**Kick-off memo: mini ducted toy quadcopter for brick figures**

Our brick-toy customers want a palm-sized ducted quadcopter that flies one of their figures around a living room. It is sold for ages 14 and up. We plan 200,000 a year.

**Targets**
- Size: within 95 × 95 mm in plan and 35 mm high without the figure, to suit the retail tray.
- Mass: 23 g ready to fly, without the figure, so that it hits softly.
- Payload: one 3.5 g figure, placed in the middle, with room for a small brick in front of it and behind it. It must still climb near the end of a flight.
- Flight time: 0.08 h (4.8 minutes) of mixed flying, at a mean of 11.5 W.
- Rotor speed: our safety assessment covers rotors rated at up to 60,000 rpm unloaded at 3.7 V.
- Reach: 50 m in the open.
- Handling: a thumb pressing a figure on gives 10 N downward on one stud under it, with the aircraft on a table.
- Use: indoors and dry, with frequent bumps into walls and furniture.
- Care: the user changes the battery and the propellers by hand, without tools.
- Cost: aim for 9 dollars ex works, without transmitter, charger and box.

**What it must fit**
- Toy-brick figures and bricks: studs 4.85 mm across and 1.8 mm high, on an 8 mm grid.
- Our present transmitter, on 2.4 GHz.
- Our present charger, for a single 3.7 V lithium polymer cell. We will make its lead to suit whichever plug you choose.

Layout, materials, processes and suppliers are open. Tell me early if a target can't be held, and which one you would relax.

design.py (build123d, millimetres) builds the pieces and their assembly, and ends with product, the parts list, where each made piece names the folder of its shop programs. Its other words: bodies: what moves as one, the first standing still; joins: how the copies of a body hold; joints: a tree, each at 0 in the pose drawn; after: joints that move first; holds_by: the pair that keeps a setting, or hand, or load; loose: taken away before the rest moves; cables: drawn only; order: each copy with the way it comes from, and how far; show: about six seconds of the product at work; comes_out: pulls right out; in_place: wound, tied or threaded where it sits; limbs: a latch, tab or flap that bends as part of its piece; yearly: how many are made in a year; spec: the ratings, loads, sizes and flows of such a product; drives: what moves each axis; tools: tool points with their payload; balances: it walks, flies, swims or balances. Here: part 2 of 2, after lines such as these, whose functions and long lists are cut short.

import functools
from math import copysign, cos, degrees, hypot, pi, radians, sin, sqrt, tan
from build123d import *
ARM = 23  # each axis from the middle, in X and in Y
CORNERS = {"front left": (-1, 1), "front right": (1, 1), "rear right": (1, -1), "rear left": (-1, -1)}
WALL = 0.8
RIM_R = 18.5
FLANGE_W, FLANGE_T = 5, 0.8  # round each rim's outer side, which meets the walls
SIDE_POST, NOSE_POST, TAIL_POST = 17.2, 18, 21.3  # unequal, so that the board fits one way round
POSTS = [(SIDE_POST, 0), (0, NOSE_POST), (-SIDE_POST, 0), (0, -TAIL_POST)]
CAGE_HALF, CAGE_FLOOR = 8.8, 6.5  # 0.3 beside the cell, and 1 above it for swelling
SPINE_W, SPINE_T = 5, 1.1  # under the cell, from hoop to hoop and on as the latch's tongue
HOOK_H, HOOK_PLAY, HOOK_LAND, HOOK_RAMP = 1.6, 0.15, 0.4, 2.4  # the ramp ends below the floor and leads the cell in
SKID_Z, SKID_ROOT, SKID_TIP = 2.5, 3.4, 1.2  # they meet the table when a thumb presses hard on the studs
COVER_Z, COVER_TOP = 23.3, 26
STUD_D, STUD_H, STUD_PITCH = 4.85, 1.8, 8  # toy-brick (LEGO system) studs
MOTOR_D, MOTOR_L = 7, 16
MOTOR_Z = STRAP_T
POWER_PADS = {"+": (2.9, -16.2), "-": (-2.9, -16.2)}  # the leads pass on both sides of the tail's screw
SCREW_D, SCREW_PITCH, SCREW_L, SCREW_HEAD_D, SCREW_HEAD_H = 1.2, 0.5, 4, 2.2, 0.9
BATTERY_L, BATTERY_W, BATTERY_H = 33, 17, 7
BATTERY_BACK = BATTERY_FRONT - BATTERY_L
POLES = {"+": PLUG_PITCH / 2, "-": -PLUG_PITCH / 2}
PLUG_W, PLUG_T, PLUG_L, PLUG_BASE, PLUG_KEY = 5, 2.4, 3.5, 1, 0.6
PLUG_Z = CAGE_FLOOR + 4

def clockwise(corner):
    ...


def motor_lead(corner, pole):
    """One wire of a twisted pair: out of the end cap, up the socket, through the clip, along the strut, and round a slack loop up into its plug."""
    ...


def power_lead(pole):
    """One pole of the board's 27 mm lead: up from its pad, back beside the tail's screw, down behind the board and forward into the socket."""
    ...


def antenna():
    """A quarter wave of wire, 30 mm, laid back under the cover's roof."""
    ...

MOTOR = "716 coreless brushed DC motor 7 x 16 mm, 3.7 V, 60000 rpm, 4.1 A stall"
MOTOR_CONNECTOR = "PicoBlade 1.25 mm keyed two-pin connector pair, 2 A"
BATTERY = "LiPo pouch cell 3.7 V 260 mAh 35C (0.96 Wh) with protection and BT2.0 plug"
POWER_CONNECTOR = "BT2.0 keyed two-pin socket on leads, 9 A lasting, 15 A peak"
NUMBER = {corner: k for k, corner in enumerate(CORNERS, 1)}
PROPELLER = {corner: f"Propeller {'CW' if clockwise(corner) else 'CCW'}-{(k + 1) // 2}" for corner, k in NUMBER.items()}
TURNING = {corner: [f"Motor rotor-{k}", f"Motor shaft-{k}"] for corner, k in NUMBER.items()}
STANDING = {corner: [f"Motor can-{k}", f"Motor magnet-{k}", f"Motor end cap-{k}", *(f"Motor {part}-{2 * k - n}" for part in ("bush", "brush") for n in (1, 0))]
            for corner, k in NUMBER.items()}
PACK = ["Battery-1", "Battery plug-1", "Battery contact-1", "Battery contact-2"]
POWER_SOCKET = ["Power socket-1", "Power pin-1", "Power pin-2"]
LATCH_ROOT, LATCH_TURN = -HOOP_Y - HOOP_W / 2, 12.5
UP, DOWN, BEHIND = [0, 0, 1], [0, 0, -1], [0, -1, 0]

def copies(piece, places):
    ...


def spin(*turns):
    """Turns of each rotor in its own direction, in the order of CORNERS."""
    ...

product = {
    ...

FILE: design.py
    "pieces": {
        "Frame": {"folder": "frame", "material": "PP", "finish": "white plastic"},
        "Cover": {"folder": "cover", "material": "ABS", "finish": "white plastic"},
        "Propeller CW": {"folder": "propeller_cw", "material": "PP", "finish": "#0878d0 plastic"},
        "Propeller CCW": {"folder": "propeller_ccw", "material": "PP", "finish": "#0878d0 plastic"},
        "Flight board": {"folder": "flight_board", "material": "FR4", "finish": "green plastic"},
        "Battery pad": {"folder": "battery_pad", "material": "foam", "finish": "foam"},  # closed-cell EVA sponge
        "Motor can": {"bought": MOTOR, "material": "steel", "finish": "nickel", "grams": 1.0},
        "Motor magnet": {"bought": MOTOR, "material": "neodymium", "finish": "nickel", "grams": 0.96},
        "Motor bush": {"bought": MOTOR, "material": "sintered bronze", "finish": "bronze", "grams": 0.015},
        "Motor end cap": {"bought": MOTOR, "material": "PA6", "finish": "black plastic", "grams": 0.08},
        "Motor brush": {"bought": MOTOR, "material": "phosphor bronze", "finish": "bronze", "grams": 0.002},
        "Motor rotor": {"bought": MOTOR, "material": "copper", "finish": "copper", "grams": 0.4},
        "Motor shaft": {"bought": MOTOR, "material": "stainless steel 420", "finish": "stainless steel", "grams": 0.08},
        "Motor plug": {"bought": MOTOR_CONNECTOR, "material": "PA6", "finish": "white plastic", "grams": 0.04},
        "Motor socket": {"bought": MOTOR_CONNECTOR, "material": "PA6", "finish": "white plastic", "grams": 0.05},
        "Board grommet": {"bought": "silicone damping grommet for flight boards, 40 Shore A, 2.4 bore, 3.4 x 0.8 groove", "material": "silicone", "finish": "black rubber"},
        "Board screw": {"bought": f"washer-head tapping screw for plastics PWA {SCREW_D}x{SCREW_L}", "material": "steel", "finish": "zinc steel",
                        "threads": [{"male": True, "d": SCREW_D, "pitch": -SCREW_PITCH, "from": [0, 0, 0], "to": [0, 0, -SCREW_L]}]},
        "Battery": {"bought": BATTERY, "material": "lithium polymer", "finish": "aluminium", "grams": 6.5},
        "Battery plug": {"bought": BATTERY, "material": "PA6", "finish": "white plastic", "grams": 0.07},
        "Battery contact": {"bought": BATTERY, "material": "brass C360", "finish": "brass", "grams": 0.04},
        "Power socket": {"bought": POWER_CONNECTOR, "material": "PA6", "finish": "white plastic", "grams": 0.14},
        "Power pin": {"bought": POWER_CONNECTOR, "material": "brass C360", "finish": "brass", "grams": 0.04},
        "Lead relief": {"bought": "neutral-cure RTV silicone adhesive, one bead", "material": "silicone", "finish": "white rubber"},
    },
    "bodies": {"frame": ["Frame-1"], "battery": PACK, "power socket": POWER_SOCKET,
               **{f"{corner} rotor": [*TURNING[corner], PROPELLER[corner]] for corner in CORNERS}},
    "joins": [
        *([f"Motor can-{k}", "Frame-1", how] for k in NUMBER.values() for how in ("press", "snap")),
        *([f"Motor socket-{k}", "Flight board-1", "solder"] for k in NUMBER.values()),
        *([PROPELLER[corner], f"Motor shaft-{k}", "press"] for corner, k in NUMBER.items()),
        *([pin, "Power socket-1", "press"] for pin in copies("Power pin", POLES)),
        ["Cover-1", "Frame-1", "snap"],
        ["Battery pad-1", "Flight board-1", "glue"],
        *([bead, "Flight board-1", "glue"] for bead in copies("Lead relief", POWER_PADS)),
    ],
    "joints": [{"name": f"{corner} rotor", "type": "hinge", "on": "frame", "moves": f"{corner} rotor", "at": [sx * ARM, sy * ARM, MOTOR_Z + MOTOR_L],
                "axis": [0, 0, -1 if clockwise(corner) else 1]} for corner, (sx, sy) in CORNERS.items()]
    # The socket is pulled off the battery and swung up on its leads; then the latch is pressed down, and the battery slides out
    + [{"name": "power socket", "type": "slide", "on": "battery", "moves": "power socket", "at": [0, BATTERY_BACK, PLUG_Z], "axis": BEHIND, "range": [0, PLUG_L], "loose": True,
        "holds_by": ["Power socket-1", "Battery plug-1"]},
       {"name": "battery", "type": "slide", "on": "frame", "moves": "battery", "at": [0, BATTERY_BACK, CAGE_FLOOR], "axis": BEHIND, "range": [0, BATTERY_L + HOOK_RAMP],
        "comes_out": True, "after": {"battery latch": LATCH_TURN}, "holds_by": ["Frame-1", "Battery-1"]}],
    "limbs": [{"name": "battery latch", "of": "Frame-1", "box": [[-SPINE_W, -TAIL_POST, SKID_Z], [SPINE_W, LATCH_ROOT - WALL / 2, CAGE_FLOOR + 2 * HOOK_H]],
               "at": [0, LATCH_ROOT, CAGE_FLOOR - SPINE_T / 2], "axis": [1, 0, 0], "range": [0, LATCH_TURN]}],
    # 0.56 mN m an ampere: 0.5 mN m at 1 A (0.9 W in the winding), 2.2 mN m stalled; the speed is the unloaded one
    "drives": [{"joint": f"{corner} rotor", "by": [f"Motor can-{k}", f"Motor rotor-{k}"], "rated": 0.0005, "peak": 0.0022, "speed": 360000, "brake": False}
               for corner, k in NUMBER.items()],
    "tools": [{"on": "Cover-1", "at": [0, 0, COVER_TOP], "payload_kg": 0.0035}],  # one brick figure, on the middle pair of studs
    "balances": True,
    # VBAT: the protected cell, 3.7 V (4.2 V full), 9.1 A allowed; by its plug, the 9 A socket and 24 AWG leads to J1, the 7 A fuse F1 and the shunt R18. The plug is the switch.
    # It gives 2.9 A in a hover, and at full throttle 5.3 A (6.3 A on a full cell).
    # +2V8: regulator U4 from VBAT, 300 mA, 40 mA drawn, and holds while the cell sags to 2.9 V; feeds controller U1, gyro and accelerometer U2 (I2C), radio U3 (SPI, wire antenna on AE1) and current amplifier U5.
    # Motors front left, front right, rear right, rear left: VBAT and MOSFETs Q1 to Q4 (5.7 A each), by plugs in J2 to J5 and twisted pairs; 0.98 A each, 1.6 A at most in flight.
    # Stall cut-off: U5 gives the shunt's current to U1, 0.2 V an ampere. The four pulses start in turn, so each motor's current shows as a step;
    # the firmware holds the sum under 8 A, and stops all motors when one draws twice its usual current at that throttle for 0.2 s (its winding warms by under 20 C).
    # Lights D5 to D8 are on the board. There is no brake, encoder or stop button: pull-downs hold the motors off, and the firmware cuts them when the signal is lost.
    "cables": [*(motor_lead(corner, pole) for corner in CORNERS for pole in "+-"), *(power_lead(pole) for pole in POWER_PADS), antenna()],
    "order": [
        {"put": ["Frame-1"]},
        # Each motor's plug drops through the bore and out of the window first; the leads follow down the slot, and are hooked into the clip
        *({"put": STANDING[corner] + TURNING[corner], "from": UP, "travel": 25} for corner in CORNERS),
        {"group": "board", "steps": [{"put": ["Flight board-1"]}, {"put": copies("Motor socket", CORNERS), "from": DOWN, "travel": 10},
                                     {"put": copies("Lead relief", POWER_PADS), "in_place": "poured"}, {"put": ["Battery pad-1"], "from": DOWN, "travel": 10},
                                     *({"put": [grommet], "from": [x / hypot(x, y), y / hypot(x, y), 0], "travel": 6} for grommet, (x, y) in zip(copies("Board grommet", POSTS), POSTS))]},
        {"put": ["@board"], "from": UP, "travel": 15},
        {"put": copies("Board screw", POSTS), "from": UP, "travel": 10},
        {"put": copies("Motor plug", CORNERS), "from": DOWN, "travel": 15},
        {"put": ["Cover-1"], "from": UP, "travel": 12},
        {"put": list(PROPELLER.values()), "from": UP, "travel": 10},
        {"put": PACK, "from": BEHIND, "travel": 60},
        {"put": POWER_SOCKET, "from": BEHIND, "travel": 10},  # it came with the board, on its leads
    ],
    "show": [{"light": True, "seconds": 0.5}, {"move": spin(1, 1, 1, 1), "seconds": 1.2}, {"move": spin(5, 5, 5, 5), "seconds": 1.5, "steady": True},
             {"move": spin(8, 8, 10, 10), "seconds": 1.4, "steady": True}, {"move": spin(13, 11, 15, 13), "seconds": 1.4, "steady": True}],
    "spec": {
        "size": [2 * (ARM + RIM_R + FLANGE_W), 2 * (ARM + RIM_R + FLANGE_W), None],
        "grams": 23,
        "volts": 3.7, "watts": 11.5, "run_hours": 0.08, "use": "toy", "rpm": 60000,  # the motors' unloaded speed
        "loads": [{"on": "Cover-1", "newtons": 10, "way": [0, 0, -1], "at": [STUD_PITCH / 2, 0, COVER_TOP + STUD_H]}],  # a figure is pressed on
    },
}
